**Integrated 24 V servo drive for format adjustment**

**Who needs it and why**
- Plants that run their own packaging, paper and wood machines and pay for the repairs.
- They want powered format changes without a control cabinet, and repairs by their own fitters.

**Performance**
- 2.1 N m at 630 rpm continuously; 4.3 N m peak.
- 24 V DC supply, varying by ±20 %; 175 W input at rated load.
- 100 N side load on the coupling, 16 mm beyond the mounting face.
- Output play of 0.5° at most when new.
- The driven axis holds itself with power off.

**Environment and safety**
- IP54, 0 to 40 °C, no fan.
- Two-channel stop input that removes torque within 20 ms.

**Fits the machine**
- The drive hangs from a bracket: a 32 mm through hole for a pilot 3 mm high, and four M5 screws on a 40 mm circle.
- The machine's shaft carries a size 14 jaw coupling half: 30 mm across, two 44° jaws 11.5 mm long, body face 29 mm from the bracket face. We supply the rest of the coupling.
- M12 ports to IEC 61076-2: power, CAN in, CAN out, Ethernet, signals.

**Limits**
- 360 mm long, 140 mm high and 75 mm wide, without cords.
- 4 kg.

**Repair**
- Worn output parts or any circuit board changed within 30 minutes, with hand tools and no soldering.

**Business**
- 3,000 a year.
- Works cost below €400.

**Our shop**
- A medium-sized drive maker with machining, gear cutting, winding and assembly. Regular suppliers cover castings, forgings, sintered parts, sheet metal, extrusions, plastics, rubber, heat treatment, coating, circuit boards and catalogue parts.

---

**What 4.3 N m from 24 V means**

Rated output is 2.1 N m × 66 rad/s = 139 W from 175 W of input, so the whole chain must reach about 80 %. The other load cases are 4.3 N m at peak, 100 N sideways on the coupling, and the drive's own weight hanging from its front face.

A direct-drive motor is the simplest answer. The motor I settle on gives 0.91 N m peak from a 50 mm stator stack. For 4.3 N m the stack would be 236 mm, and the drive about 420 mm long even without its gearbox. The limit is 360 mm.

A worm gear of 80 % efficiency would leave nothing for motor losses. A spur pair puts the whole tooth force on one mesh and moves the shaft off the motor's axis. A single planetary stage shares the force among three planets and stays coaxial.

**Five to one, in one stage**

With a 24-tooth sun, 36-tooth planets and a fixed 96-tooth ring, the ratio is 1 + 96/24 = 5. The motor then turns at 3,150 rpm. At an assumed 95 % efficiency, 0.45 N m gives 2.14 N m and 0.91 N m gives 4.32 N m. A ratio of 10 with the same ring would leave a sun of under 11 teeth, only 4.3 mm across.

At module 0.4 the ring's pitch circle is 38.4 mm, which leaves room for four M3 tie screws inside a 52 mm body. Peak force at the sun is 0.91 N m / 4.8 mm = 190 N, or 63 N per planet. Tooth bending is about 63 / (9.8 × 0.4 × 0.34) = 47 MPa, and flank pressure 475 × √(63 × 2.5 / (9.8 × 9.6 × 1.5)) = 500 MPa. Case-hardened 16MnCr5 bears about 300 and 1,300 MPa, so the flanks stay as hobbed; the price aim rules out grinding them.

Each tooth is thinned by 0.03 mm. That gives 0.06 mm of play in each mesh and 0.06 mm at the planets' 12 mm orbit, which is 0.29° at the output.

**A motor wound for a low supply**

The stator is 58 mm across, with twelve teeth and ten rotor poles, a pairing that hardly cogs. Each coil has five turns of two 1.0 mm wires, which gives an estimated 0.061 N m per ampere. At 8.6 A in each phase that is 0.52 N m, 0.07 N m above the rated 0.45 N m.

Its voltage at 3,150 rpm is 0.061 × 330 × √(2/3) = 16.4 V peak between phases. That fits under 19.2 V, where the brief's speed counts too. Six turns would need only 7.2 A, but their 19.7 V fits under 24 V alone, and at 19.2 V I estimate 540 rpm at the output. Five turns lift that to 540 × 6/5 = 648 rpm.

The price is a fifth more phase current. With MOSFETs of 3 mΩ, shunts of 2 mΩ and leads of about 4 mΩ, it costs 3 × (8.6² − 7.2²) × 0.009 = 0.6 W. The 0.75 mm² phase leads turn 8.6² × 0.03 = 2.2 W per metre into heat, which warms them by some 20 K. Their plug is rated at 16 A, so the controller allows the peak of 16.8 A for 3 s at a time, then falls back to 8.6 A. At 19.2 V the supply carries 173 W / 19.2 V = 9 A. A 10 A fuse would run at 90 % of its rating in a warm box, so I fit 12.5 A.

**Electronics behind the motor**

From the power board's cooling deck to the hood, the electronics are 109 mm high. On top of the 67 mm motor they would reach 176 mm. Behind it they share the motor's height, and the drive stays at 125 mm.

The power board lies on a 0.6 mm thermal pad, squeezed to 0.5 mm by shims, on a deck cast into the housing. The control board sits above it in a plastic frame, and the cover carries the ports. Its hood slopes at 45°, so the power and signal cords leave forwards over the motor.

**Housings that leave the die without slides**

At 3,000 a year, die-casting tools pay against milling housings from solid. A one-piece box would trap its core, because the room inside is wider than the 46 mm window in its top. I split it 48.6 mm behind the motor; each half then draws along the axis. The seam needs sealant, two dowels and four long M3 screws. Apart from holes and the motor's pilot bore, only joint faces, the seam's outer edge and the cooling deck are milled.

Both motor flanges are zinc castings too. The motor body is an aluminium 6063 extrusion, with its screw ports in the section. The gearbox adapter is aluminium 6061: its roughly 70 cm³ would weigh some 0.35 kg more in steel and use up most of the mass margin.

Frame and cover are moulded in flame-retardant PA6-GF30. Laminations come from a progressive die, 100 to a motor, interlocked as they are blanked.

**Carrying the coupling**

The carrier and output shaft are one piece of 42CrMo4 in two 6001 bearings with centres 24 mm apart. The 100 N acts 22 mm outside the front one, which takes 100 × 46/24 = 192 N, against a static rating above 2 kN. At the circlip groove, 11.5 mm across, bending is 12 MPa and torsion 14 MPa. Five times both, for the notch, is √(60² + 3 × 70²) = 135 MPa, against a fatigue strength near 500 MPa.

The coupling hub is 7075 aluminium, clamped by one M4 screw. With 4 kN in the screw and friction of 0.1, it holds at least 0.1 × 4,000 N × 12 mm = 4.8 N m. That is a narrow margin over 4.3 N m.

The drive weighs about 35 N. Even with all of it 200 mm behind the ring gear's joint, one tie screw levering over the far rim sees 7 N m / 49.5 mm = 141 N, far below its preload of about 2 kN.

**A gearbox that comes off**

The sun is pressed into a slit hub, which two M4 screws clamp on the 9 mm motor shaft. One 6 mm hole in the adapter reaches both in turn, and a rubber plug closes it. Four M6 bolts then free the gearbox. A sun cut on the motor shaft would save the hub, but a worn tooth would cost the operator a rotor.

A 6903 bearing supports the hub close to the sun. With the rotor's 6001 and 608 this makes three bearings on one line, so the adapter's bearing seat must run true to its 40 mm pilot.

**Leads, boards and stopping**

No lead crosses a moving joint. Three phase leads pass a rubber bush in the rear flange. Supply and brake-resistor leads part at a socket in the frame's floor. Every lead to a board ends in a keyed plug, and the cover lifts 60 mm before any plug must be pulled.

One stop channel shuts down the gate driver; the other blocks its pulses. The shaft then coasts; the driven axis holds itself, so I fit no brake. An absolute magnetic encoder reads the rotor's rear end.

**Keeping splashes out**

Nitrile gaskets seal both faces of the frame, and O-rings seal the motor's joints. Sealed bearings close the shaft. The gearbox joints are plain metal faces.

**Building it**

The stator is wound and bonded into the profile, then the rear flange, encoder board and housing go on. The rotor enters with the front flange. Boards, frame and cover follow from above. The gearbox is built separately and slides on as a unit; coupling hub, spider and port caps come last.

**Check against the brief**

- Rated 2.1 N m at 630 rpm: to be tested, at 24 V and above all at 19.2 V. The sum gives 2.14 N m, but falls short if the gearbox stays below 93.3 % efficiency. At 19.2 V I estimate 540 × 6/5 = 648 rpm, only 3 % above the need. The upper 28.8 V stays under the controller's 32 V cut-off.
- Peak 4.3 N m: to be tested, for the gears' efficiency and the coupling clamp's grip. The sum gives 4.32 N m, for 3 s at a time and only at reduced speed: the peak input of 10.3 A × 24 V = 247 W is less than the 284 W that 630 rpm would take.
- Input: to be tested for the drive alone. 24 V × 7.2 A = 173 W for the motor and about 1 W for the logic leave 1 W, of which the five-turn winding's higher current takes 0.6 W in bridge and leads. Missed with sensors and outputs fully loaded: the control board's branch then draws up to 0.5 A, or 12 W. Question to the buyer: must the 175 W cover these too? If so, the machine must feed sensors and outputs, the outputs through the signal socket's contact that now gives out 24 V; no other is free. The model doesn't have that change, and its release waits for the answer.
- Side load of 100 N: met, with 192 N on the worse bearing, rated above 2 kN.
- Play: the teeth give 0.29° of the allowed 0.5°; fits add to it, so to be tested.
- IP54: to be tested, above all at the gearbox's unsealed joints. If they leak, they need flange sealant.
- 40 °C without a fan: to be tested. Motor and electronics, with 1 W for the logic and 0.6 W for the higher phase current, lose 173 + 1 + 0.6 − 148 = 27 W. The gears add 7 W. How hot winding and boards get must be worked out before release. At 0 °C the grease's drag is to be tested.
- Stop within 20 ms: estimated at 10 ms, to be tested.
- Bracket, coupling and ports: met, with a 32 × 3 mm pilot, four M5 on 40 mm, a 30 mm hub with 44° jaws 11.5 mm long, 16 + 13 = 29 mm to the other body, and five M12 ports.
- Size: met, 325 × 125 × 67 mm of 360 × 140 × 75 mm, over port, access plug and bolt heads.
- Mass: estimated at 3.6 kg, to be weighed.
- Repair within 30 minutes: to be tested, above all for the encoder board, which is fitted before the housing. The bonded stator is replaced with its profile, and worn gears or output bearings with the whole gearbox, whose bearings and pins are pressed.
- Works cost: not costed, and still to be summed against €400. Die castings without slides, the extruded body and unground gear flanks serve it.

Two limits remain. The encoder is absolute over one motor turn, which is 72° at the output, so an axis moved without power needs a reference run. And CAN has no isolation.

design.py (build123d, millimetres) builds the pieces and their assembly, and ends with product, the parts list, where each made piece names the folder of its shop programs. Its other words: bodies: what moves as one, the first standing still; joins: how the copies of a body hold; joints: a tree, each at 0 in the pose drawn; couples: gears, screws, belts and cables; cables: drawn only; order: each copy with the way it comes from, and how far; show: about six seconds of the product at work; stands: false if it is held, hung or bolted down; mounted: what a wall, door or bench holds; planet: wheels on a carrier; yearly: how many are made in a year; spec: the ratings, loads, sizes and flows of such a product; drives: what moves each axis; tools: tool points with their payload. Part 1 of 3:

FILE: design.py
"""Integrated 24 V servo drive, 67 mm flange, with a 5 : 1 planetary gearbox and a jaw coupling hub.

Round pieces are built along their own z, which is the drive's axis; their y points to the connector box.
The pieces of the electronics box share one origin, on the axis in the motor's rear face: x forward, z toward the cover.
A contour is a list of (diameter, z) or (diameter, z, chamfer).
"""
import math
from functools import cache

from build123d import *


# ---------------------------------------------------------------- fits and threads
SLIP = 0.04  # off a spigot or a bonded shaft
PRESS = 0.035  # on a ground shaft in a reamed hub
PLUG_GRIP, RUBBER_GRIP = 0.04, 0.7  # on a lead's plug; on a rubber plug's ribs
K6 = 0.008  # on a bearing's journal or a hardened pin
LEAD = 0.5  # lead-in chamfer
EDGE = 0.3  # broken edge
PITCH = {2.5: 0.45, 3: 0.5, 4: 0.7, 5: 0.8, 6: 1, 12: 1, 14: 1}
CLEAR = {2.5: 2.7, 3: 3.2, 4: 4.3, 6: 6.6}
DRILL_ANGLE, CENTRE_HOLE = 118, 1
DOWEL_D, DOWEL_L, DOWEL_HOLE, DOWEL_SEAT, DOWEL_FREE = 2, 8, 4.5, 1.98, 2.03  # tight in through holes, free in the electronics housing

# ---------------------------------------------------------------- bearings: bore, outside, width, inner ring's outside
B6001, B608, B6903 = (12, 28, 8, 17.1), (8, 22, 7, 12.5), (17, 30, 7, 21.2)
# DIN 472 by bore: thickness, lug, back, plier hole, groove diameter, gap, groove width
BORE_CLIP = {28: (1.2, 4.8, 2.9, 2, 29.4, 5.4, 1.3), 30: (1.2, 4.8, 3, 2, 31.4, 5.5, 1.3)}
SHAFT_CLIP = (1, 3.3, 1.8, 1.7, 11.5, 3.3, 1.1)  # DIN 471 12 x 1, in the same order
WAVE_OD, WAVE_ID, WAVE_T, WAVE_H = 21.6, 17.8, 0.3, 1.2

# ---------------------------------------------------------------- motor flanges and profile
FLANGE, FLANGE_T, FLANGE_R, FLANGE_DRAFT = 67, 4.7, 4, 1
MOTOR_L = 87.7
PILOT_D, PILOT_H, BOLT_CIRCLE = 40, 3, 81  # motor face: four M6 on 81
BOLT = BOLT_CIRCLE / 2 * math.sqrt(0.5)
BOLTS = [(i * BOLT, j * BOLT) for i in (-1, 1) for j in (-1, 1)]
PORTS = [(i * 20, j * 30.8) for i in (-1, 1) for j in (-1, 1)]  # M2.5, flanges to profile
PORT_SLIT, PORT_MOUTH, PORT_THREAD, PORT_NOTCH = 1.1, 2.4, 12, (5.4, 2.6)
BOX_SCREWS = [(i * 30.5, j * 20.3) for i in (-1, 1) for j in (-1, 1)]  # M3, rear flange to housing
BOX_NOTCH = (6.4, 2.3)
EARTH_THREAD = (29, -29)  # M3 in the rear flange, for the lug of the machine's functional earth
FLANGE_DOWEL = (-29, -29)
PROFILE_L = MOTOR_L - 2 * FLANGE_T
PROFILE_D, PROFILE_FLATS, PROFILE_FLAT_W, PROFILE_BLEND, PROFILE_EDGE = 65.4, 66.4, 45.6, 8, 0.6
STATOR_D, PROFILE_BORE, SPIGOT_H, SPIGOT_WALL = 58, 56, 2.5, 2.5
FRONT_SEAT, FRONT_HUB_D, FRONT_HUB_END = 1, 34, -10.6
FRONT_HOLE_D = 18  # lets a sleeve back the bearing's inner ring while the shaft is pressed in
REAR_SEAT, REAR_HUB_D, REAR_HUB = -2.5, 27, (-4.5, 6.7)
REAR_PILOT_D, REAR_HOLE_D = 54, 16
ORING_D, ORING_CORD, ORING_GROOVE = 56, 1.5, (2.2, 1.15)
SPIGOT_CORD, SPIGOT_CORNER = 1, 1.4  # an O-ring round each spigot, squeezed in the profile's chamfer
POSTS, POST_D, POST_H = [(-18.5, 0), (18.5, 0)], 6.6, 12.3  # carry the encoder board
BUSH_AT, BUSH_D, BUSH_BORE = (0, 19), 7, 4.4  # way of the phase leads

# ---------------------------------------------------------------- stator and rotor
SHEET, SHEETS, TEETH = 0.5, 100, 12
STACK = SHEET * SHEETS
STACK_AT = -68
STATOR_BORE, TOOTH_W, TOOTH_TIP, SLOT_FLOOR, SLOT_MOUTH, SLOT_R = 32, 4.6, 17.3, 24.7, 2.2, 0.5
INTERLOCK_D, INTERLOCK_H, INTERLOCK_R, INTERLOCK_GRIP = 1.5, 0.3, 25.2, 0.02  # half-sheared pegs, which the die presses into the next sheet's pits
INTERLOCK_ANGLES, PEG_ANGLES, PEG_L = (60, 180, 300), (0, 120, 240), 1.5  # the insulators' pegs stand in holes between them
STATOR_NOTCH, NOTCH_D = (0, STATOR_D / 2), 2  # clocks the pack in the winder, and to the lead bush when it is bonded in
INSULATOR_D, INSULATOR_T, INSULATOR_WALL, INSULATOR_H = 54, 1.5, 1.2, 5.5
LINER_T, COIL_GAP = 0.25, 0.3
POLES, MAGNET_T, MAGNET_ARC, ROTOR_D, SLEEVE_T = 10, 2.7, 30, 31, 0.25  # ten poles on twelve teeth hardly cog
CORE_D, CORE_BORE, CORE_RIM = 25, 14, 1.5
SHAFT_D, SHAFT_L = 9, 25  # the motor shaft's end
STUB_D, HOLDER_D, HOLDER_L, HOLDER_AT, SENSE_MAGNET = 6, 9, 7, -97, (6, 2.5)
FRONT_BEARING_AT = FRONT_SEAT - B6001[2]
REAR_BEARING_AT = -MOTOR_L + REAR_SEAT + WAVE_H

# ---------------------------------------------------------------- gearbox
GEARBOX_D, ADAPTER_T, ADAPTER_CORNERS, ADAPTER_L, NECK_BLEND, RING_L, OUTPUT_L = 52, 12.5, 90, 31.5, 2, 15.5, 44
RING_SPIGOT_D, RING_SPIGOT_H, GEAR_ROOM_D = 41, 2, 37
TIE_CIRCLE, TIE_SINK_D, TIE_SINK, TIE_L = 47, 5.8, 8, 45  # four M3 through adapter and ring
TIES = [(TIE_CIRCLE / 2 * i, TIE_CIRCLE / 2 * j) for i, j in ((1, 0), (0, 1), (-1, 0), (0, -1))]
RING_DOWEL = (TIE_CIRCLE / 2 * math.cos(math.radians(45)), TIE_CIRCLE / 2 * math.sin(math.radians(45)))
OUTPUT_PILOT_D, MOUNT_CIRCLE, MOUNT_DEPTH = 32, 40, 10  # standard face of a size 52 gearbox: pilot 32 x 3, four M5 on 40, shaft 12 h7
MOUNT = MOUNT_CIRCLE / 2 * math.sqrt(0.5)
MOUNTS = [(i * MOUNT, j * MOUNT) for i in (-1, 1) for j in (-1, 1)]
MODULE, SUN_Z, PLANET_Z, PRESSURE_ANGLE, BACKLASH = 0.4, 24, 36, 20, 0.03
CASE = 0.2 * MODULE  # depth of the hard skin on sun and planets
RING_Z = SUN_Z + 2 * PLANET_Z
RATIO = 1 + RING_Z / SUN_Z
ORBIT = MODULE * (SUN_Z + PLANET_Z) / 2
PLANET_ANGLES = (0, 120, 240)
PINS = [(ORBIT * math.cos(math.radians(a)), ORBIT * math.sin(math.radians(a))) for a in PLANET_ANGLES]
PIN_D, PIN_L, PIN_HOLE, PIN_GRIP, PIN_EDGE = 5, 20, 3.5, 0.027, 0.15  # the pins' shoulders stop both presses and set the planets' end play
NEEDLE_OD, NEEDLE_L, THRUST_BORE, THRUST_D, THRUST_T = 9, 9, PIN_D + 0.1, 12.5, 0.5
NEEDLE_SEAT, CUP_FREE = NEEDLE_OD - 0.01, NEEDLE_OD + 0.02  # a drawn cup is sold oversize for its N6 seat
PLANET_L, PLANET_PLAY, SUN_L, SUN_SHANK, SUN_SHANK_D = 9.8, 0.1, 12, 7.5, 8
CARRIER_D, CARRIER_RING_BORE, CARRIER_RING_T = 35, 15, 2.5
PLANET_AT = ADAPTER_L + CARRIER_RING_T + THRUST_T + PLANET_PLAY
CARRIER_AT = PLANET_AT + PLANET_L + PLANET_PLAY + THRUST_T
CARRIER_T = ADAPTER_L + PIN_L - CARRIER_AT
OUTPUT_AT = ADAPTER_L + RING_L
INPUT_SEAT, OUTPUT_SEAT, SPACER_L = 19, 10, 16
OUTPUT_BEARINGS_AT = (OUTPUT_AT + OUTPUT_SEAT, OUTPUT_AT + OUTPUT_SEAT + B6001[2] + SPACER_L)
CLIPS_AT = OUTPUT_BEARINGS_AT[1] + B6001[2]
CLAMP_AT, CLAMP_D, CLAMP_COLLAR, CLAMP_SLIT_L, CLAMP_NECK_D = 4, 25, 9, 13, 13  # the neck lets both jaws close
CLAMP_L = ADAPTER_L + RING_SPIGOT_H - CLAMP_AT
CLAMP_SCREW, ACCESS_D = (8.2, 3.5, 4.5), 6  # under an M4 screw's head; the key's way in, to each screw in turn
ACCESS_HEAD = (7.8, 1)  # stops the plug on the adapter's side, and gives a grip
SLIT, SCREW_SINK_D = 1.2, 7.5  # of both clamps

# ---------------------------------------------------------------- jaw coupling, size 14
OUTPUT_SHAFT_D = B6001[0]
HUB_AT, HUB_D, HUB_L, JAW_L, JAW_BORE, JAW_ARC, JAW_LEAD = 96, 30, 11, 11.5, 16.5, 44, 0.8
HUB_SCREW, HUB_LINE = (9.5, 3.2, 5.5), (0.5, 0.2)  # under the M4 screw's head; the fine groove round the hub
HUB_ANGLE = 45
SPIDER_L, SPIDER_CORE, SPIDER_HOLE, SPIDER_PIP, SPIDER_GRIP = 10, 15.5, 8, (3.8, 1.5), 1  # the pips keep the hubs 13 apart

# ---------------------------------------------------------------- electronics housing
HALF = FLANGE / 2
DRAFT, CORE_DRAFT, STOCK = 0.5, 0.8, 0.5
BOX_L, SEAM, STEP, TAIL_CORNER = 117.2, -48.6, -99, -113.5
LEDGE, FOOT_R, BOX_FLANGE_T, BOX_FLANGE_R = 24.2, 1.2, 12, 2.5
SWEEP_FROM, SWEEP_R = 12, 133  # below this height the tail curves forward
ZINC_WALL, FRONT_WALL, RIM_T = 2.2, 3, 2.7
WINDOW_W, WINDOW_ENDS = 46, (-9, -96.5)
DECK_TOP, DECK_W, DECK_T, DECK_WEB, DECK_ENDS = -20, 26, 2.2, 4.6, (-15, -96)  # cools the power board
DECK_SCREWS = [(-22, 0), (-43.5, 0), (-90, 0)]
SEAM_SCREWS, SEAM_SCREW_SEAT, SEAM_SCREW_L = [(-19, -28.3), (19, -28.3)], -102, 60
SEAL_WASHER, SEAM_SINK_D = (3.2, 6, 0.5), 6.2  # under the seam screws' heads
TOP_SCREWS, TOP_SCREW_SEAT, TOP_SCREW_L, TOP_SCREW_FLOOR = [(-29.2, 28), (29.2, 28)], -3.7, 55, 4  # clamp the seam's top, from the motor face
SEAM_DOWELS = [(-30, 10), (30, 10)]
EARTH_POST = (-103, -12.3)  # a brass standoff joins the control board's earth to the housing
EARTH_M, EARTH_PITCH, EARTH_L, EARTH_STUD, EARTH_AF, EARTH_DEPTH = 3, 0.5, 10, 6, 5.5, 6  # its thread, height, stud, flats and tapped depth
COVER_SCREWS = [(x, j * y) for x, y in ((-2.8, 23.5), (-93.8, 28.5)) for j in (-1, 1)]
COVER_SCREW_SEAT, COVER_SCREW_L, HEAD_SINK_D = 62.5, 35, 6
CORED = (1.7, 2.2)  # cast leads of the M3 holes in the motor face
CORNER_POCKET = (25.2, 31.4, -31.4, -23.6)  # cores out the lower corners of the motor face

# ---------------------------------------------------------------- frame and cover
FRAME_TOP, FRAME_WALL, FRAME_FLOOR, FRAME_DRAFT, PLAN_R = 46.5, 3.6, 2, 0.8, 0.8
GROOVE, GROOVE_DEPTH, GASKET, GASKET_H = (1.1, 2.6), 1.65, (1.35, 2.35), 2  # from the outline inward
NUB_D, NUB_H, NUB_PITCH = 1.7, 1.2, 20  # nubs along the gasket, which grip its groove
FRAME_WINDOW, FRAME_LIP = (-12, -28, -6, 21), (1.5, 1.8)  # x and y, from and to; the lip's height and wall
FRAME_SOCKET, SOCKET_HOLE, STANDOFF_HOLE = (-20, -14.5), 11.6, 7.5  # the power leads part here when the cover comes off
BOARD_BOSSES = [(x, j * 23) for x in (-32, -82) for j in (-1, 1)]
BOSS_D, BOSS_PILOT, BOSS_DEPTH = 6, 2.4, 8.5
COVER_WALL, CROWN_R, DECK_H, HOOD_H, RAMP, SLOPE_FOOT = 2.6, 120, 76.5, 89, (-63, -49.3), 67.2
HOOD_BLENDS, COVER_EDGE = (2, 3, 6), 0.5
PAD_W, PAD_L, PAD_H, PAD_R = 40, 27, 1, 9.5
PORT_THREAD_D, PORT_BOSS_D, PORT_FLANGE = 14, 17.6, (15.6, 1)  # M12 x 1 connectors, IEC 61076-2, screwed in by M14 x 1
DECK_PORTS, DECK_PORT_SEAT, DECK_PORT_FOOT = [(-76.3, 22), (-93.3, 0), (-76.3, -22)], 77.4, 69.4  # CAN out, Ethernet, CAN in
SLOPE_PORTS, SLOPE_THREAD = [(17.2, 11, 2.8), (17.2, -11, 1.4)], 6.2  # signals, power: up the slope, across, boss height
LAMPS, LAMP_W, LAMP_BAND, LAMP_PROUD = [j * k * 4.8 for j in (-1, 1) for k in (1, 2, 3)], 3.2, (-46, -32.5), 0.25
GUIDE_X, GUIDE_T, GUIDE_FOOT, GUIDE_BAR = -109.8, 2.5, 47, (64, 72.4)

# ---------------------------------------------------------------- boards
BOARD_T, THERMAL_T, THERMAL_HOLE, BOARD_SHIM = 1.6, 0.6, 6.2, (3.2, 6, 0.5)  # the screws clamp through the shims, which set the pad's squeeze
POWER_BOARD, POWER_AT = (-95, -17, 44), DECK_TOP + BOARD_SHIM[2]  # from, to, width
CONTROL_BOARD, CONTROL_TAIL, CONTROL_AT = (-87, -27, 57), (-111.5, 33), HALF + EARTH_L
ENCODER_BOARD, LED_X = (44, 24), -110.2
# keyed board connectors by kind: pitch, length beyond the contacts, width, socket's height, height with its plug
HEADERS = {"power": (5.08, 7.1, 8.6, 12, 27), "lead": (2, 4, 5, 6.6, 8.6), "sensor": (1.25, 4.5, 4.25, 4.1, 7.3), "ribbon": (1.27, 4.9, 5, 4.1, 7.2)}
HEADER_WALL = 0.6
# kind, contacts, and where the socket stands on its board: x, y, turn
SUPPLY, PHASES, POWER_RIBBON = ("power", 2, -28.5, -16.7, 180), ("power", 3, -67.5, 16.7, 0), ("ribbon", 16, -32.5, 7, 90)
RESISTOR = ("power", 2, -44.4, 16.7, 0)
CONTROL_RIBBON, SIGNALS, ETHERNET = ("ribbon", 16, -33, 5, 90), ("lead", 10, -44.5, 6.5, 90), ("lead", 5, -102.8, 0, 90)
CAN_OUT, CAN_IN = ("lead", 4, -62, 24.5, 0), ("lead", 4, -62, -22, 0)
CONTROL_SENSOR, ENCODER_SENSOR = ("sensor", 5, -42.5, 24, 0), ("sensor", 5, 11.5, 8.8, 180)

UP = (Align.CENTER, Align.CENTER, Align.MIN)
DOWN = (Align.CENTER, Align.CENTER, Align.MAX)


def tan(degrees):
    return math.tan(math.radians(degrees))


def polar(radius, degrees):
    return radius * math.cos(math.radians(degrees)), radius * math.sin(math.radians(degrees))


def chamfered(contour):
    """The contour as plain (diameter, z) points, its chamfers worked out."""
    points = []
    for k, (d, z, *size) in enumerate(contour):
        if not size:
            points.append((d, z))
            continue
        for other in (contour[k - 1], contour[(k + 1) % len(contour)]):
            share = size[0] / math.hypot((other[0] - d) / 2, other[1] - z)
            points.append((d + (other[0] - d) * share, z + (other[1] - z) * share))
    return points


def half_section(contour):
    return Face(Wire.make_polygon([(d / 2, 0, z) for d, z in chamfered(contour)]))


def ring_section(inner, outer, start, width):
    return half_section([(inner, start), (outer, start), (outer, start + width), (inner, start + width)])


def tap_depths(size, thread):
    """How deep the tap and its drill go for that length of thread."""
    return thread, thread + 2 * PITCH[size]


def blind_hole(d, depth, tapped=False):
    """The solid to subtract for a drilled hole with its point; a tapped one has its tap drill under the thread."""
    core, floor = (round(d - PITCH[d], 2), tap_depths(d, depth)[1]) if tapped else (d, depth + 1)
    core = core if tapped else round(d - 0.2, 1)
    point = core / 2 / tan(DRILL_ANGLE / 2)
    with BuildPart(mode=Mode.PRIVATE) as tool:
        revolve(half_section([(0, 0), (d, 0), (d, -depth), (core, -depth), (core, -floor), (0, -floor - point)]), Axis.Z)
    return tool.part


def facing(origin, way):
    """A place whose z points out of the face that is drilled."""
    return Plane(origin, z_dir=way).location


# ================================================================ motor
def notches(spots, width, z, way):
    """Seats for screw heads, open to the flange's nearest edge."""
    with BuildSketch(Plane.XY.offset(z)) as seats:
        for x, y in spots:
            out = (math.copysign(width, x), 0) if abs(x) > abs(y) else (0, math.copysign(width, y))
            SlotCenterPoint((x + out[0], y + out[1]), (x, y), width)
    return [face if face.normal_at().Z * way > 0 else -face for face in seats.sketch.faces()]


def flange_outline(z):
    with BuildSketch(Plane.XY.offset(z)) as outline:
        RectangleRounded(FLANGE, FLANGE, FLANGE_R)
    return outline.sketch


FRONT_SPIGOT = [(STATOR_D - SLIP, -FLANGE_T), (STATOR_D - SLIP, -FLANGE_T - SPIGOT_H, LEAD), (STATOR_D - 2 * SPIGOT_WALL + 0.2, -FLANGE_T - SPIGOT_H), (STATOR_D - 2 * SPIGOT_WALL, -FLANGE_T)]
FRONT_HUB = [(0, PILOT_H), (PILOT_D - SLIP, PILOT_H, LEAD), (PILOT_D - SLIP, 0), (FRONT_HUB_D + 0.4, -FLANGE_T), (FRONT_HUB_D, FRONT_HUB_END), (0, FRONT_HUB_END)]
FRONT_BORE = [(B6001[1] + 2 * LEAD, FRONT_HUB_END), (B6001[1], FRONT_HUB_END + LEAD), (B6001[1], FRONT_SEAT), (24, FRONT_SEAT), (24, FRONT_SEAT + 0.5), (FRONT_HOLE_D, FRONT_SEAT + 0.5), (FRONT_HOLE_D, PILOT_H)]


def bore_section(contour):
    return half_section([(0, contour[0][1]), *contour, (0, contour[-1][1])])


def make_front_flange():
    clip = BORE_CLIP[B6001[1]]
    with BuildPart() as flange:
        extrude(flange_outline(-FLANGE_T), FLANGE_T, taper=FLANGE_DRAFT)
        extrude(notches(PORTS, PORT_NOTCH[0], 0, -1), PORT_NOTCH[1], taper=2 * FLANGE_DRAFT, mode=Mode.SUBTRACT)
        revolve(half_section(FRONT_HUB), Axis.Z)
        revolve(half_section(FRONT_SPIGOT), Axis.Z)
        revolve(bore_section(FRONT_BORE), Axis.Z, mode=Mode.SUBTRACT)
        revolve(ring_section(B6001[1], clip[4], FRONT_BEARING_AT - clip[6], clip[6]), Axis.Z, mode=Mode.SUBTRACT)
        with Locations(*BOLTS):
            Hole(CLEAR[6] / 2)
        with Locations(*PORTS):
            Hole(CLEAR[2.5] / 2)
    return flange.part


REAR_SPIGOT = [(PROFILE_BORE - SLIP, FLANGE_T), (PROFILE_BORE - SLIP, FLANGE_T + SPIGOT_H, LEAD), (PROFILE_BORE - 2 * SPIGOT_WALL + 0.2, FLANGE_T + SPIGOT_H), (PROFILE_BORE - 2 * SPIGOT_WALL, FLANGE_T)]
REAR_PILOT = [(REAR_PILOT_D - SLIP, 0), (REAR_PILOT_D - SLIP, -SPIGOT_H, LEAD), (REAR_PILOT_D - 4, -SPIGOT_H), (REAR_PILOT_D - 4.2, 0)]
REAR_BOSS = [(0, REAR_HUB[0]), (REAR_HUB_D, REAR_HUB[0]), (REAR_HUB_D + 0.4, 0), (REAR_HUB_D + 0.4, FLANGE_T), (REAR_HUB_D, REAR_HUB[1]), (0, REAR_HUB[1])]
REAR_BORE = [(B608[1] + 2 * LEAD, REAR_HUB[1]), (B608[1], REAR_HUB[1] - LEAD), (B608[1], REAR_SEAT), (REAR_HOLE_D, REAR_SEAT), (REAR_HOLE_D, REAR_HUB[0])]
ORING_SEAT = [(ORING_D + ORING_CORD + i * (ORING_GROOVE[0] + 0.1 * (1 - 2 * k)), k * ORING_GROOVE[1]) for i, k in ((-1, 0), (1, 0), (1, 1), (-1, 1))]
POST_THREAD = 5.5


def rear_flange_body(stock=0.0):
    """The flange without its holes, and with that stock on the faces that meet the profile and the housing."""
    with BuildPart() as flange:
        extrude(flange_outline(-stock), FLANGE_T + 2 * stock, taper=FLANGE_DRAFT)
        if stock:
            revolve(ring_section(REAR_HUB_D, PROFILE_BORE - 2, FLANGE_T, stock), Axis.Z, mode=Mode.SUBTRACT)
            revolve(ring_section(REAR_HUB_D, REAR_PILOT_D - 2, -stock, stock), Axis.Z, mode=Mode.SUBTRACT)
        extrude(notches(PORTS, PORT_NOTCH[0], -stock, 1), PORT_NOTCH[1] + stock, taper=2 * FLANGE_DRAFT, mode=Mode.SUBTRACT)
        extrude(notches(BOX_SCREWS, BOX_NOTCH[0], FLANGE_T + stock, -1), BOX_NOTCH[1] + stock, taper=2 * FLANGE_DRAFT, mode=Mode.SUBTRACT)
        for contour in (REAR_BOSS, REAR_SPIGOT, REAR_PILOT):
            revolve(half_section(contour), Axis.Z)
        with Locations(*POSTS):
            Cone(POST_D / 2 - POST_H * tan(2), POST_D / 2, POST_H, align=DOWN)
        revolve(half_section([(d, z or -stock) for d, z in ORING_SEAT]), Axis.Z, mode=Mode.SUBTRACT)
    return flange.part


def make_rear_flange():
    with BuildPart() as flange:
        add(rear_flange_body())
        revolve(bore_section(REAR_BORE), Axis.Z, mode=Mode.SUBTRACT)
        for spots, d in ((PORTS, CLEAR[2.5]), (BOX_SCREWS, CLEAR[3]), ([BUSH_AT], BUSH_D), ([FLANGE_DOWEL], DOWEL_SEAT), ([EARTH_THREAD], 3)):
            with Locations(*spots):
                Hole(d / 2)
        with Locations(*[facing((x, y, -POST_H), (0, 0, -1)) for x, y in POSTS]):
            add(blind_hole(2.5, POST_THREAD, tapped=True), mode=Mode.SUBTRACT)
    return flange.part


def profile_section(bore):
    """The extruded section: a tube with two flats, each with two slit screw ports."""
    with BuildSketch() as section:
        Circle(PROFILE_D / 2)
        Rectangle(PROFILE_FLAT_W, PROFILE_FLATS)
        fillet(section.vertices().filter_by(lambda v: abs(v.Y) < PROFILE_FLATS / 2 - 1 and abs(abs(v.X) - PROFILE_FLAT_W / 2) < 0.01), PROFILE_BLEND)
        fillet(section.vertices().filter_by(lambda v: abs(v.Y) > PROFILE_FLATS / 2 - 0.01), PROFILE_EDGE)
        for x, y in PORTS:
            face, flare = math.copysign(PROFILE_FLATS / 2, y), math.copysign((PORT_MOUTH - PORT_SLIT) / 2, y)
            half = [(PORT_SLIT / 2, y), (PORT_SLIT / 2, face - flare), (PORT_MOUTH / 2, face)]
            add(Face(Wire.make_polygon([(x + w, h) for w, h in half] + [(x - w, h) for w, h in half[::-1]])), mode=Mode.SUBTRACT)
        with Locations(*PORTS):
            Circle((2.5 - PITCH[2.5]) / 2, mode=Mode.SUBTRACT)
        Circle(bore / 2, mode=Mode.SUBTRACT)
    return section.sketch


STATOR_SEAT = STACK_AT + MOTOR_L - FLANGE_T
PROFILE_INSIDE = [(STATOR_D + 2 * SPIGOT_CORNER, PROFILE_L), (STATOR_D, PROFILE_L - SPIGOT_CORNER), (STATOR_D, STATOR_SEAT), (PROFILE_BORE, STATOR_SEAT), (PROFILE_BORE, SPIGOT_CORNER), (PROFILE_BORE + 2 * SPIGOT_CORNER, 0)]


def make_motor_profile():
    with BuildPart() as profile:
        extrude(profile_section(PROFILE_BORE - 1), PROFILE_L)
        revolve(bore_section(PROFILE_INSIDE), Axis.Z, mode=Mode.SUBTRACT)
        with Locations(*[(x, y, z) for x, y in PORTS for z in (0, PROFILE_L - PORT_THREAD)]):
            Cylinder(2.5 / 2, PORT_THREAD, align=UP, mode=Mode.SUBTRACT)
    return profile.part


def slot_corners(inset=0.0, mouth=True):
    """One winding slot, its middle along x: (x, y, corner radius)."""
    half = 180 / TEETH
    turned = lambda x, y: (x * math.cos(math.radians(half)) + y * math.sin(math.radians(half)), y * math.cos(math.radians(half)) - x * math.sin(math.radians(half)))
    flank, tip, floor = TOOTH_W / 2 + inset, TOOTH_TIP + inset, SLOT_FLOOR - inset
    lip = turned(tip, (tip * math.sin(math.radians(half)) - SLOT_MOUTH / 2) / math.cos(math.radians(half)))
    side = [(STATOR_BORE / 2 - 1, lip[1], 0)] * mouth + [(*lip, 0), (*turned(tip, flank), SLOT_R - inset), (*turned(floor, flank), SLOT_R - inset)]
    return side + [(floor / math.cos(math.radians(half)), 0, 0)] + [(x, -y, r) for x, y, r in side[::-1]]


def slot_face(inset=0.0, mouth=True):
    corners = slot_corners(inset, mouth)
    face = Face(Wire.make_polygon([(x, y) for x, y, _ in corners]))
    return face.fillet_2d(SLOT_R - inset, [v for v in face.vertices() if any(r and math.hypot(v.X - x, v.Y - y) < 0.01 for x, y, r in corners)])


def stator_section(outer, bore):
    with BuildSketch() as section:
        Circle(outer / 2)
        Circle(bore / 2, mode=Mode.SUBTRACT)
        with PolarLocations(0, TEETH, 180 / TEETH):
            add(slot_face(), mode=Mode.SUBTRACT)
    return section.sketch


INTERLOCKS, PEGS = ([polar(INTERLOCK_R, a) for a in angles] for angles in (INTERLOCK_ANGLES, PEG_ANGLES))


def make_lamination():
    with BuildPart() as sheet:
        extrude(stator_section(STATOR_D - SLIP, STATOR_BORE), SHEET)
        for spots, d in ((PEGS, INTERLOCK_D), ([STATOR_NOTCH], NOTCH_D)):
            with Locations(*spots):
                Hole(d / 2)
        with Locations(*INTERLOCKS):
            Cylinder(INTERLOCK_D / 2, INTERLOCK_H, align=UP, mode=Mode.SUBTRACT)
            with Locations((0, 0, SHEET)):
                Cylinder((INTERLOCK_D + INTERLOCK_GRIP) / 2, INTERLOCK_H, align=UP)
    return sheet.part


def make_coil_insulator():
    """Covers the stack's end; its walls keep the coils off the rotor and the profile."""
    with BuildPart() as insulator:
        extrude(stator_section(INSULATOR_D, STATOR_BORE), INSULATOR_T)
        revolve(half_section([(INSULATOR_D, INSULATOR_T), (INSULATOR_D - 0.2, INSULATOR_H), (INSULATOR_D - 2 * INSULATOR_WALL, INSULATOR_H), (INSULATOR_D - 2 * INSULATOR_WALL - 0.2, INSULATOR_T)]), Axis.Z)
        with BuildSketch(Plane.XY.offset(INSULATOR_T)):
            with PolarLocations(TOOTH_TIP - INSULATOR_WALL / 2, TEETH):
                Rectangle(INSULATOR_WALL - 0.1, TOOTH_W + 1.4)
        extrude(amount=INSULATOR_H - INSULATOR_T, taper=1)
        with Locations(*PEGS):
            Cone(INTERLOCK_D / 2 - 0.15, INTERLOCK_D / 2 - 0.03, PEG_L, align=DOWN)
        with Locations(*INTERLOCKS):
            Cone(INTERLOCK_D / 2 + 0.25, INTERLOCK_D / 2 + 0.2, INTERLOCK_H + 0.15, align=UP, mode=Mode.SUBTRACT)
    return insulator.part


def make_slot_liner():
    with BuildPart() as liner:
        with BuildSketch():
            add(slot_face(mouth=False))
            add(slot_face(LINER_T), mode=Mode.SUBTRACT)
        extrude(amount=STACK + 2 * INSULATOR_T)
    return liner.part


def make_coil():
    """Five turns of two strands round one tooth, which points along x."""
    core_w, core_l = TOOTH_W + 2 * COIL_GAP, STACK + 2 * INSULATOR_T
    with BuildPart() as coil:
        for x in (TOOTH_TIP + COIL_GAP, SLOT_FLOOR - COIL_GAP):
            build = x * tan(180 / TEETH) - COIL_GAP - core_w / 2
            with BuildSketch(Plane.YZ.offset(x)):
                RectangleRounded(core_w + 2 * build, core_l + 2 * build, build + COIL_GAP)
        loft(ruled=True)
        with BuildSketch(Plane.YZ):
            RectangleRounded(core_w, core_l, COIL_GAP)
        extrude(amount=SLOT_FLOOR, mode=Mode.SUBTRACT)
    return coil.part


SHAFT_END = HOLDER_AT + HOLDER_L - 3.4
CORE_END = STACK_AT + STACK
MOTOR_SHAFT = [
    (2 * CENTRE_HOLE, SHAFT_END), (STUB_D - SLIP, SHAFT_END, EDGE), (STUB_D - SLIP, HOLDER_AT + HOLDER_L), (B608[0] + K6, HOLDER_AT + HOLDER_L, EDGE), (B608[0] + K6, REAR_BEARING_AT + B608[2]),
    (11, REAR_BEARING_AT + B608[2], EDGE), (11, STACK_AT - CORE_RIM), (CORE_BORE + PRESS, STACK_AT - CORE_RIM, LEAD), (CORE_BORE + PRESS, CORE_END + CORE_RIM), (16, CORE_END + CORE_RIM, EDGE),
    (16, FRONT_BEARING_AT, EDGE), (B6001[0] + K6, FRONT_BEARING_AT), (B6001[0] + K6, PILOT_H - 0.5, LEAD), (SHAFT_D - K6, PILOT_H - 0.5), (SHAFT_D - K6, SHAFT_L, LEAD), (0, SHAFT_L), (0, SHAFT_END + CENTRE_HOLE)]


def make_motor_shaft():
    with BuildPart() as shaft:
        revolve(half_section(MOTOR_SHAFT), Axis.Z)
    return shaft.part


ROTOR_CORE = [(CORE_BORE, 0, LEAD), (CORE_D, 0, EDGE), (CORE_D, STACK), (CORE_D + 3, STACK), (CORE_D + 3, STACK + CORE_RIM, EDGE), (CORE_BORE, STACK + CORE_RIM, LEAD)]


def make_rotor_core():
    with BuildPart() as core:
        revolve(half_section(ROTOR_CORE), Axis.Z)
    return core.part


def make_rotor_magnet():
    with BuildPart() as magnet:
        revolve(ring_section(CORE_D + SLIP, CORE_D + SLIP + 2 * MAGNET_T, 0, STACK), Axis.Z, MAGNET_ARC)
    return magnet.part


def make_rotor_sleeve():
    with BuildPart() as sleeve:
        revolve(ring_section(ROTOR_D - 2 * SLEEVE_T, ROTOR_D, 0, STACK), Axis.Z)
    return sleeve.part


MAGNET_POCKET = 6.1
MAGNET_HOLDER = [(MAGNET_POCKET, 0), (HOLDER_D, 0, EDGE), (HOLDER_D, HOLDER_L, EDGE), (STUB_D, HOLDER_L, EDGE), (STUB_D, SENSE_MAGNET[1] + 0.8), (4, SENSE_MAGNET[1] + 0.8), (4, SENSE_MAGNET[1]), (MAGNET_POCKET, SENSE_MAGNET[1])]


def make_magnet_holder():
    with BuildPart() as holder:
        revolve(half_section(MAGNET_HOLDER), Axis.Z)
    return holder.part


# ================================================================ gearbox
def gear_outline(teeth, tip, root, thinning, phase=0.0):
    """Involute teeth between those radii, the first one centred at the angle phase."""
    pitch = MODULE * teeth / 2
    base = pitch * math.cos(math.radians(PRESSURE_ANGLE))
    involute = lambda r: math.degrees(math.tan(a := math.acos(min(base / r, 1))) - a)
    half = lambda r: 90 / teeth - math.degrees(thinning / 2 / pitch) + involute(pitch) - involute(r)
    start = max(base, root)
    edges = []
    for k in range(teeth):
        at = phase + 360 * k / teeth
        flank = lambda side: [polar(r, at + side * half(r)) for r in (start, (start + tip) / 2, tip)]
        rise, fall = flank(-1), flank(1)[::-1]
        edges += [Edge.make_three_point_arc(*rise), Edge.make_line(rise[-1], fall[0]), Edge.make_three_point_arc(*fall)]
        gap = [fall[-1], *([polar(root, at + half(root)), polar(root, at + 360 / teeth - half(root))] if root < base else []), polar(start, at + 360 / teeth - half(start))]
        edges += [Edge.make_line(a, b) for a, b in zip(gap, gap[1:])]
    return Face(Wire(edges))


def spur_outline(teeth):
    return gear_outline(teeth, MODULE * (teeth / 2 + 1), MODULE * (teeth / 2 - 1.25), BACKLASH)


RING_TIP_D = MODULE * (RING_Z - 1.8)


def ring_outline():
    return gear_outline(RING_Z, MODULE * (RING_Z / 2 + 1.25), RING_TIP_D / 2, -BACKLASH, 180 / RING_Z)


ADAPTER_END = ADAPTER_L + RING_SPIGOT_H
ADAPTER_OUTSIDE = [(PILOT_D, 0, EDGE), (ADAPTER_CORNERS, 0, LEAD), (ADAPTER_CORNERS, ADAPTER_T, LEAD), (GEARBOX_D, ADAPTER_T), (GEARBOX_D, ADAPTER_L, EDGE), (RING_SPIGOT_D - SLIP, ADAPTER_L), (RING_SPIGOT_D - SLIP, ADAPTER_END, EDGE)]
ADAPTER_INSIDE = [(GEAR_ROOM_D, ADAPTER_END), (GEAR_ROOM_D, ADAPTER_L - 0.5), (B6903[1], ADAPTER_L - 0.5, EDGE), (B6903[1], INPUT_SEAT), (26, INPUT_SEAT), (26, INPUT_SEAT - 2.5), (31, INPUT_SEAT - 2.5), (31, PILOT_H + 0.5), (PILOT_D, PILOT_H + 0.5)]
ACCESS = (-CLAMP_SCREW[0], -HALF, CLAMP_AT + CLAMP_SCREW[2])


def make_adapter():
    clip = BORE_CLIP[B6903[1]]
    with BuildPart() as adapter:
        revolve(half_section(ADAPTER_OUTSIDE + ADAPTER_INSIDE), Axis.Z)
        fillet(adapter.edges().filter_by(GeomType.CIRCLE).filter_by(lambda e: e.radius == GEARBOX_D / 2).sort_by(Axis.Z)[0], NECK_BLEND)
        revolve(ring_section(B6903[1], clip[4], INPUT_SEAT + B6903[2], clip[6]), Axis.Z, mode=Mode.SUBTRACT)
        Box(FLANGE, FLANGE, ADAPTER_END, align=UP, mode=Mode.INTERSECT)
        chamfer(adapter.faces().sort_by(Axis.Z)[0].outer_wire().edges().filter_by(GeomType.LINE), EDGE)
        with Locations(*BOLTS):
            Hole(6 / 2)
        with Locations(*[facing((x, y, 0), (0, 0, -1)) for x, y in TIES]):
            CounterBoreHole(CLEAR[3] / 2, TIE_SINK_D / 2, TIE_SINK)
        with Locations(facing(ACCESS, (0, -1, 0))):
            Cylinder(ACCESS_D / 2, HALF - 8, align=DOWN, mode=Mode.SUBTRACT)
        with Locations((*RING_DOWEL, ADAPTER_L)):
            add(blind_hole(DOWEL_D, DOWEL_HOLE), mode=Mode.SUBTRACT)
    return adapter.part


def clamp_cuts(screw, reach):
    """The sink, clearance hole and M4 thread of a clamp screw that comes from +y and crosses the slit."""
    with BuildPart(mode=Mode.PRIVATE) as cuts:
        with Locations(facing(screw, (0, 1, 0))):
            Cylinder(SCREW_SINK_D / 2, reach, align=UP)
            Cylinder(CLEAR[4] / 2, screw[1], align=DOWN)
            Cylinder(4 / 2, reach + screw[1], align=DOWN)
    return cuts.part


CLAMP_NOSE, CLAMP_BORE = INPUT_SEAT + B6903[2] + 2 - CLAMP_AT, SHAFT_L + 0.7 - CLAMP_AT
CLAMP_HUB = [(SHAFT_D, 0, LEAD), (CLAMP_D, 0, EDGE), (CLAMP_D, CLAMP_COLLAR, EDGE), (20, CLAMP_COLLAR), (20, INPUT_SEAT - CLAMP_AT, EDGE), (B6903[0] + K6, INPUT_SEAT - CLAMP_AT),
             (B6903[0] + K6, CLAMP_NOSE, LEAD), (13, CLAMP_NOSE), (13, CLAMP_L, EDGE), (SUN_SHANK_D, CLAMP_L, EDGE), (SUN_SHANK_D, CLAMP_BORE), (SHAFT_D, CLAMP_BORE)]


def make_clamp_hub():
    with BuildPart() as hub:
        revolve(half_section(CLAMP_HUB), Axis.Z)
        revolve(ring_section(CLAMP_NECK_D, CLAMP_D, CLAMP_COLLAR, CLAMP_SLIT_L - CLAMP_COLLAR), Axis.Z, mode=Mode.SUBTRACT)
        Box(2 * CLAMP_D, SLIT, CLAMP_SLIT_L, align=UP, mode=Mode.SUBTRACT)
        with PolarLocations(0, 2):
            add(clamp_cuts(CLAMP_SCREW, CLAMP_D / 2), mode=Mode.SUBTRACT)
    return hub.part


SUN_BLANK = [(0, -SUN_SHANK), (SUN_SHANK_D + PRESS, -SUN_SHANK, LEAD), (SUN_SHANK_D + PRESS, 0), (MODULE * (SUN_Z + 2), 0), (MODULE * (SUN_Z + 2), SUN_L, LEAD), (0, SUN_L)]


def make_sun():
    with BuildPart() as sun:
        extrude(spur_outline(SUN_Z), SUN_L)
        revolve(half_section([(0, SUN_L - LEAD), (0, SUN_L), (MODULE * (SUN_Z + 2) - 2 * LEAD, SUN_L), (MODULE * (SUN_Z + 2) + 2 * LEAD, SUN_L - 2 * LEAD), (MODULE * (SUN_Z + 2) + 2 * LEAD, 0), (0, 0)]), Axis.Z, mode=Mode.INTERSECT)  # lead-in on the teeth
        revolve(half_section([*SUN_BLANK[:3], (0, 0)]), Axis.Z)
    return sun.part


PLANET_BLANK = [(NEEDLE_SEAT, 0, EDGE), (MODULE * (PLANET_Z + 2), 0), (MODULE * (PLANET_Z + 2), PLANET_L), (NEEDLE_SEAT, PLANET_L, EDGE)]


def make_planet():
    with BuildPart() as planet:
        extrude(spur_outline(PLANET_Z), PLANET_L)
        revolve(bore_section([(NEEDLE_SEAT + 2 * EDGE, 0), (NEEDLE_SEAT, EDGE), (NEEDLE_SEAT, PLANET_L - EDGE), (NEEDLE_SEAT + 2 * EDGE, PLANET_L)]), Axis.Z, mode=Mode.SUBTRACT)
    return planet.part


RING_BLANK = [(RING_SPIGOT_D, 0, EDGE), (GEARBOX_D, 0, EDGE), (GEARBOX_D, RING_L, EDGE), (RING_SPIGOT_D, RING_L, EDGE), (RING_SPIGOT_D, RING_L - RING_SPIGOT_H - 0.2),
              (RING_TIP_D - 0.1, RING_L - RING_SPIGOT_H - 0.2), (RING_TIP_D - 0.1, RING_SPIGOT_H + 0.2), (RING_SPIGOT_D, RING_SPIGOT_H + 0.2)]


def make_ring_gear():
    with BuildPart() as ring:
        revolve(half_section(RING_BLANK), Axis.Z)
        extrude(ring_outline(), RING_L, mode=Mode.SUBTRACT)
        with Locations(*TIES):
            Hole(CLEAR[3] / 2)
        with Locations(RING_DOWEL):
            Hole(DOWEL_SEAT / 2)
    return ring.part


JOURNAL = (OUTPUT_BEARINGS_AT[0] - CARRIER_AT, CLIPS_AT + SHAFT_CLIP[6] / 2 - CARRIER_AT)
CARRIER_L = HUB_AT + HUB_L - CARRIER_AT  # the shaft ends in the coupling hub
CARRIER_SHAFT = [(0, 1.5), (13, 1.5), (13, 0), (CARRIER_D, 0, EDGE), (CARRIER_D, CARRIER_T, EDGE), (16, CARRIER_T), (16, JOURNAL[0], EDGE), (B6001[0] + K6, JOURNAL[0]),
                 (B6001[0] + K6, JOURNAL[1]), (OUTPUT_SHAFT_D - K6, JOURNAL[1]), (OUTPUT_SHAFT_D - K6, CARRIER_L, LEAD), (2 * CENTRE_HOLE, CARRIER_L), (0, CARRIER_L - CENTRE_HOLE)]


def make_carrier_shaft():
    with BuildPart() as carrier:
        revolve(half_section(CARRIER_SHAFT), Axis.Z)
        revolve(ring_section(SHAFT_CLIP[4], B6001[0] + 1, CLIPS_AT - CARRIER_AT, SHAFT_CLIP[6]), Axis.Z, mode=Mode.SUBTRACT)
        with Locations(*[facing((x, y, 0), (0, 0, -1)) for x, y in PINS]):
            CounterSinkHole(PIN_HOLE / 2, PIN_HOLE / 2 + EDGE, counter_sink_angle=90)
    return carrier.part


RACE = (CARRIER_RING_T, PIN_L - CARRIER_T)
PLANET_PIN = [(0, 0), (PIN_HOLE + PIN_GRIP, 0, EDGE), (PIN_HOLE + PIN_GRIP, RACE[0]), (PIN_D, RACE[0], PIN_EDGE),
              (PIN_D, RACE[1], PIN_EDGE), (PIN_HOLE + PIN_GRIP, RACE[1]), (PIN_HOLE + PIN_GRIP, PIN_L, EDGE), (0, PIN_L)]


def make_planet_pin():
    with BuildPart() as pin:
        revolve(half_section(PLANET_PIN), Axis.Z)
    return pin.part


def make_thrust_washer():
    with BuildPart() as washer:
        revolve(ring_section(THRUST_BORE, THRUST_D, 0, THRUST_T), Axis.Z)
    return washer.part


def make_carrier_ring():
    with BuildPart() as ring:
        with BuildSketch():
            Circle(CARRIER_D / 2)
            Circle(CARRIER_RING_BORE / 2, mode=Mode.SUBTRACT)
        extrude(amount=CARRIER_RING_T)
        with Locations(*[(x, y, CARRIER_RING_T) for x, y in PINS]):
            CounterSinkHole(PIN_HOLE / 2, PIN_HOLE / 2 + EDGE, counter_sink_angle=90)
    return ring.part


OUTPUT_END = OUTPUT_L + PILOT_H
OUTPUT_OUTSIDE = [(GEAR_ROOM_D, -RING_SPIGOT_H), (RING_SPIGOT_D - SLIP, -RING_SPIGOT_H, EDGE), (RING_SPIGOT_D - SLIP, 0), (GEARBOX_D, 0, EDGE), (GEARBOX_D, OUTPUT_L, LEAD), (OUTPUT_PILOT_D - K6, OUTPUT_L), (OUTPUT_PILOT_D - K6, OUTPUT_END, EDGE)]
OUTPUT_INSIDE = [(B6001[1], OUTPUT_END, LEAD), (B6001[1], OUTPUT_SEAT), (24.5, OUTPUT_SEAT), (24.5, OUTPUT_SEAT - 4), (GEAR_ROOM_D, OUTPUT_SEAT - 4)]
TIE_THREAD = TIE_SINK + TIE_L - OUTPUT_AT + 1


def make_output_housing():
    clip = BORE_CLIP[B6001[1]]
    with BuildPart() as housing:
        revolve(half_section(OUTPUT_OUTSIDE + OUTPUT_INSIDE), Axis.Z)
        revolve(ring_section(B6001[1], clip[4], CLIPS_AT - OUTPUT_AT, clip[6]), Axis.Z, mode=Mode.SUBTRACT)
        with Locations(*[(x, y, OUTPUT_L) for x, y in MOUNTS]):
            add(blind_hole(5, MOUNT_DEPTH, tapped=True), mode=Mode.SUBTRACT)
        with Locations(*[facing((x, y, 0), (0, 0, -1)) for x, y in TIES]):
            add(blind_hole(3, TIE_THREAD, tapped=True), mode=Mode.SUBTRACT)
        with Locations(facing((*RING_DOWEL, 0), (0, 0, -1))):
            add(blind_hole(DOWEL_D, DOWEL_HOLE), mode=Mode.SUBTRACT)
    return housing.part


SPACER = [(B6001[0] + 0.2, 0), (16, 0, EDGE), (16, SPACER_L, EDGE), (B6001[0] + 0.2, SPACER_L)]
OUTER_SPACER = [(24.5, 0), (B6001[1] - 0.1, 0, EDGE), (B6001[1] - 0.1, SPACER_L, EDGE), (24.5, SPACER_L)]


def make_bearing_spacer():
    with BuildPart() as spacer:
        revolve(half_section(SPACER), Axis.Z)
    return spacer.part


def make_outer_spacer():
    with BuildPart() as spacer:
        revolve(half_section(OUTER_SPACER), Axis.Z)
    return spacer.part


def sector(middle, arc, reach, z=0):
    return Face(Wire.make_polygon([(0, 0, z), *[(*polar(reach, middle + k * arc / 2), z) for k in (-1, 0, 1)]]))


COUPLING_HUB = [(OUTPUT_SHAFT_D, 0, LEAD), (HUB_D, 0, EDGE), (HUB_D, HUB_L + JAW_L, EDGE), (JAW_BORE, HUB_L + JAW_L, EDGE), (JAW_BORE, HUB_L), (OUTPUT_SHAFT_D, HUB_L)]


def make_coupling_hub():
    with BuildPart() as hub:
        revolve(half_section(COUPLING_HUB), Axis.Z)
        revolve(ring_section(HUB_D - 2 * HUB_LINE[1], HUB_D + 1, HUB_SCREW[2] - HUB_LINE[0] / 2, HUB_LINE[0]), Axis.Z, mode=Mode.SUBTRACT)
        for middle in (0, 180):
            extrude(sector(middle, 180 - JAW_ARC, HUB_D, HUB_L), JAW_L, mode=Mode.SUBTRACT)
            extrude(sector(middle, 180 - JAW_ARC, HUB_D, HUB_L + JAW_L - JAW_LEAD), JAW_LEAD, taper=-45, mode=Mode.SUBTRACT)  # lead-in on the flanks
        Box(HUB_D, SLIT, HUB_L, align=(Align.MIN, Align.CENTER, Align.MIN), mode=Mode.SUBTRACT)
        add(clamp_cuts(HUB_SCREW, HUB_D / 2), mode=Mode.SUBTRACT)
    return hub.part


def make_spider():
    """Four lobes, slightly crowned and a little wider than the room between the jaws."""
    with BuildPart() as spider:
        with BuildSketch() as star:
            for middle in range(45, 360, 90):
                add(sector(middle, 90 - JAW_ARC + SPIDER_GRIP, HUB_D))
            Circle(SPIDER_CORE / 2)
            Circle(HUB_D / 2, mode=Mode.INTERSECT)
            fillet(star.vertices().filter_by(lambda v: math.hypot(v.X, v.Y) > SPIDER_CORE / 2 + 1), 1.3)
        extrude(amount=SPIDER_L / 2, both=True, taper=1.5)
        chamfer([edge for end in (0, -1) for edge in spider.faces().sort_by(Axis.Z)[end].edges()], JAW_LEAD)
        for way in (1, -1):
            with Locations(facing((0, 0, 0), (0, 0, way))):
                Cone(SPIDER_HOLE / 2, SPIDER_HOLE / 2 + 0.15, SPIDER_L / 2, align=UP, mode=Mode.SUBTRACT)
            with Locations(*[facing((*polar(HUB_D / 2 - 3.3, a), way * SPIDER_L / 2), (0, 0, way)) for a in range(45, 360, 90)]):
                Cone(SPIDER_PIP[0] / 2, SPIDER_PIP[0] / 2 - 0.3, SPIDER_PIP[1], align=UP)
    return spider.part


# ================================================================ electronics housing
def drafted(x):
    """What the housing's sides have lost to their draft at x."""
    return -x * tan(DRAFT)


def across(x):
    return Plane.YZ.offset(x)


def shell_section(x, inset, top):
    """Across the housing at x: flat sides that run into the motor's round, and a narrower square foot."""
    half, ledge = HALF - drafted(x) - inset, LEDGE - drafted(x) - inset
    meet = (ledge, -math.sqrt(half**2 - ledge**2))
    with BuildSketch(across(x)) as section:
        with BuildLine():
            Polyline((0, top), (half, top), (half, 0))
            RadiusArc((half, 0), meet, half)
            Polyline(meet, (ledge, -half), (0, -half))
            mirror(about=Plane.YZ)
        make_face()
        fillet(section.vertices().group_by(Axis.Y)[0].filter_by(lambda v: abs(v.X) > 1), FOOT_R)
    return section.sketch


def patches(x, *rectangles, radius=1.5, sides=(-1, 1)):
    """Rounded rectangles across the housing, each (y from, y to, z from, z to), and their mirror images."""
    with BuildSketch(across(x)) as sketch:
        for y0, y1, z0, z1 in rectangles:
            with Locations(*{(side * (y0 + y1) / 2, (z0 + z1) / 2) for side in sides}):
                RectangleRounded(y1 - y0, z1 - z0, radius)
    return sketch.sketch


def drawn(sketch, to, taper):
    """The sketch drawn along x as far as to, getting smaller by the taper."""
    faces = sketch.faces()
    way = Vector(to - faces[0].center().X, 0, 0)
    return [Solid.extrude_taper(f if f.normal_at().dot(way) > 0 else -f, way, taper) for f in faces]


def long_ribs(x, to):
    """What runs the length of both housings, drawn from the die's end at x to the seam: the cooling deck on its web, and the dowels' ribs."""
    more = abs(to - x) * tan(CORE_DRAFT)
    y, z = SEAM_DOWELS[1]
    deck = (-DECK_W / 2 - more, DECK_W / 2 + more, DECK_TOP - DECK_T - more, DECK_TOP + STOCK + more)
    web = (-DECK_WEB / 2 - more, DECK_WEB / 2 + more, -HALF - 2, DECK_TOP - 0.5)
    dowel = (y - 2.3 - more, HALF + 2, z - 2.3 - more, z + 2.3 + more)
    return [solid for shape in (deck, web, dowel) for solid in drawn(patches(x, shape, radius=1.2 + more / 2), to, CORE_DRAFT)]

@cache
def front_housing_casting():
    start, end, boss_end = STOCK, SEAM - STOCK, TOP_SCREW_SEAT - TOP_SCREW_FLOOR
    top = HALF + STOCK + drafted(end)
    with BuildPart() as room:
        add(drawn(shell_section(end, ZINC_WALL, HALF - RIM_T), -FRONT_WALL, CORE_DRAFT))
        add(long_ribs(-FRONT_WALL + 1, end), mode=Mode.SUBTRACT)
        y, z = SEAM_SCREWS[1]
        add(drawn(patches(-FRONT_WALL + 1, (y - 3, HALF, -HALF - 2, z + 3), radius=2.8), end, CORE_DRAFT), mode=Mode.SUBTRACT)
        y, z = BOX_SCREWS[3]
        add(drawn(patches(-FRONT_WALL + 1, (y - 3.2, HALF + 2, z - 3.2, z + 3.2), radius=2.8), -BOX_FLANGE_T - 1, 2), mode=Mode.SUBTRACT)
        y = COVER_SCREWS[1][1]
        add(drawn(patches(-FRONT_WALL + 1, (y - 3.2, HALF + 2, 20.5, HALF + 2)), boss_end, 2), mode=Mode.SUBTRACT)
        with Locations(*[facing((boss_end, y, z), (-1, 0, 0)) for y, z in TOP_SCREWS]):  # the shanks' way along the walls
            Cone(CLEAR[3] / 2 + 0.1, CLEAR[3] / 2 + 0.5, boss_end - end, align=UP)
        add(drawn(patches(end, (-WINDOW_W / 2 - 0.6, WINDOW_W / 2 + 0.6, HALF - RIM_T - 3, HALF + 5), radius=1), WINDOW_ENDS[0], CORE_DRAFT))
    with BuildPart() as casting:
        add(drawn(shell_section(start, 0, top), end, DRAFT))
        with BuildSketch(across(start), mode=Mode.PRIVATE) as block:
            with Locations((0, -HALF + drafted(start))):
                Rectangle(FLANGE - 2 * drafted(start), HALF + 5, align=(Align.CENTER, Align.MIN))
            fillet(block.vertices().group_by(Axis.Y)[0], BOX_FLANGE_R)
        add(drawn(block.sketch, -BOX_FLANGE_T, DRAFT))
        add(drawn(patches(-BOX_FLANGE_T, CORNER_POCKET), -DOWEL_L / 2, 2), mode=Mode.SUBTRACT)
        add(room.part, mode=Mode.SUBTRACT)
        with Locations(facing((start, 0, 0), (1, 0, 0))):
            Cone(REAR_PILOT_D / 2 - STOCK - 0.2, REAR_PILOT_D / 2 - STOCK, FRONT_WALL + STOCK, align=DOWN, mode=Mode.SUBTRACT)
        with Locations(*[facing((start, y, z), (1, 0, 0)) for y, z in BOX_SCREWS]):
            Cone(CORED[0] / 2, CORED[1] / 2, BOX_THREAD, align=DOWN, mode=Mode.SUBTRACT)
    return casting.part


def block(x0, x1, width, z0, z1):
    return Solid.make_box(x1 - x0, width, z1 - z0, Plane((x0, -width / 2, z0)))


BOX_THREAD, COVER_THREAD, DECK_THREAD = 8.5, HALF - COVER_SCREW_SEAT + COVER_SCREW_L + 1, 7
SEAM_THREAD = SEAM_SCREW_SEAT - SEAL_WASHER[2] + SEAM_SCREW_L - SEAM + 1.5
TOP_THREAD, STUD_THREAD = SEAM - (TOP_SCREW_SEAT + SEAL_WASHER[2] - TOP_SCREW_L) + 1.5, EARTH_STUD + 1


def top_holes(x0, x1):
    """The tapped holes for cover, power board and earth standoff between x0 and x1."""
    holes = ((COVER_SCREWS, HALF, COVER_THREAD), (DECK_SCREWS, DECK_TOP, DECK_THREAD), ([EARTH_POST], HALF, STUD_THREAD))
    return [Pos(x, y, z) * blind_hole(3, depth, tapped=True) for spots, z, depth in holes for x, y in spots if x0 < x < x1]


def make_front_housing():
    with BuildPart() as housing:
        add(front_housing_casting())
        add(block(SEAM, 0, 2 * FLANGE, -FLANGE, HALF), mode=Mode.INTERSECT)  # motor face, seam and top are milled
        add(block(SEAM, DECK_ENDS[0], DECK_W + 4, DECK_TOP, DECK_TOP + 3), mode=Mode.SUBTRACT)
        with Locations(facing((0, 0, 0), (1, 0, 0))):
            Cylinder(REAR_PILOT_D / 2, FRONT_WALL, align=DOWN, mode=Mode.SUBTRACT)
            Cone(REAR_PILOT_D / 2, REAR_PILOT_D / 2 + EDGE, EDGE, align=DOWN, mode=Mode.SUBTRACT)
        for spots, x, way, hole in ((BOX_SCREWS, 0, 1, blind_hole(3, BOX_THREAD, True)), ([FLANGE_DOWEL], 0, 1, blind_hole(DOWEL_FREE, DOWEL_HOLE)),
                                    (SEAM_SCREWS, SEAM, -1, blind_hole(3, SEAM_THREAD, True)), (SEAM_DOWELS, SEAM, -1, blind_hole(DOWEL_FREE, DOWEL_HOLE))):
            with Locations(*[facing((x, y, z), (way, 0, 0)) for y, z in spots]):
                add(hole, mode=Mode.SUBTRACT)
        with Locations(*[facing((0, y, z), (1, 0, 0)) for y, z in TOP_SCREWS]):
            CounterBoreHole(CLEAR[3] / 2, SEAM_SINK_D / 2, -TOP_SCREW_SEAT, TOP_SCREW_FLOOR - TOP_SCREW_SEAT)
        add(top_holes(SEAM, 0), mode=Mode.SUBTRACT)
    return housing.part


TAIL_HALF = LEDGE - drafted(TAIL_CORNER)
TAIL_R = (TAIL_HALF**2 + (BOX_L + TAIL_CORNER) ** 2) / (2 * (BOX_L + TAIL_CORNER))


def swept_back(face):
    """A plan face drawn up past the top."""
    axis = Axis((-BOX_L + SWEEP_R, 0, SWEEP_FROM), (0, -1, 0))
    face = Pos(0, 0, SWEEP_FROM) * face
    return Solid.extrude(face, (0, 0, HALF)).fuse(Solid.revolve(face, 30, axis))


def rear_body(inset, top, taper):
    """The rear housing's outside, or with an inset its room."""
    start = SEAM + STOCK
    ledge = LEDGE - drafted(start) - inset
    with BuildSketch(mode=Mode.PRIVATE) as behind_tail:
        Rectangle(2 * BOX_L, 2 * LEDGE + 10, align=(Align.MAX, Align.CENTER))
        with Locations((-BOX_L + TAIL_R, 0)):
            Circle(TAIL_R - inset, mode=Mode.SUBTRACT)
            Rectangle(BOX_L, FLANGE, align=(Align.MIN, Align.CENTER), mode=Mode.SUBTRACT)
    with BuildPart(mode=Mode.PRIVATE) as behind_step:
        add(swept_back(Pos(STEP + inset - 20, 0) * Face.make_rect(40, 2 * FLANGE)))
        with BuildSketch(across(start), mode=Mode.PRIVATE) as foot:
            Rectangle(2 * ledge, 3 * FLANGE)
        add(drawn(foot.sketch, -BOX_L - 30, taper), mode=Mode.SUBTRACT)
    with BuildPart(mode=Mode.PRIVATE) as body:
        add(drawn(shell_section(start, inset, top), -BOX_L - 1, taper))
        add(swept_back(behind_tail.sketch.face()), mode=Mode.SUBTRACT)
        add(behind_step.part, mode=Mode.SUBTRACT)
    return body.part
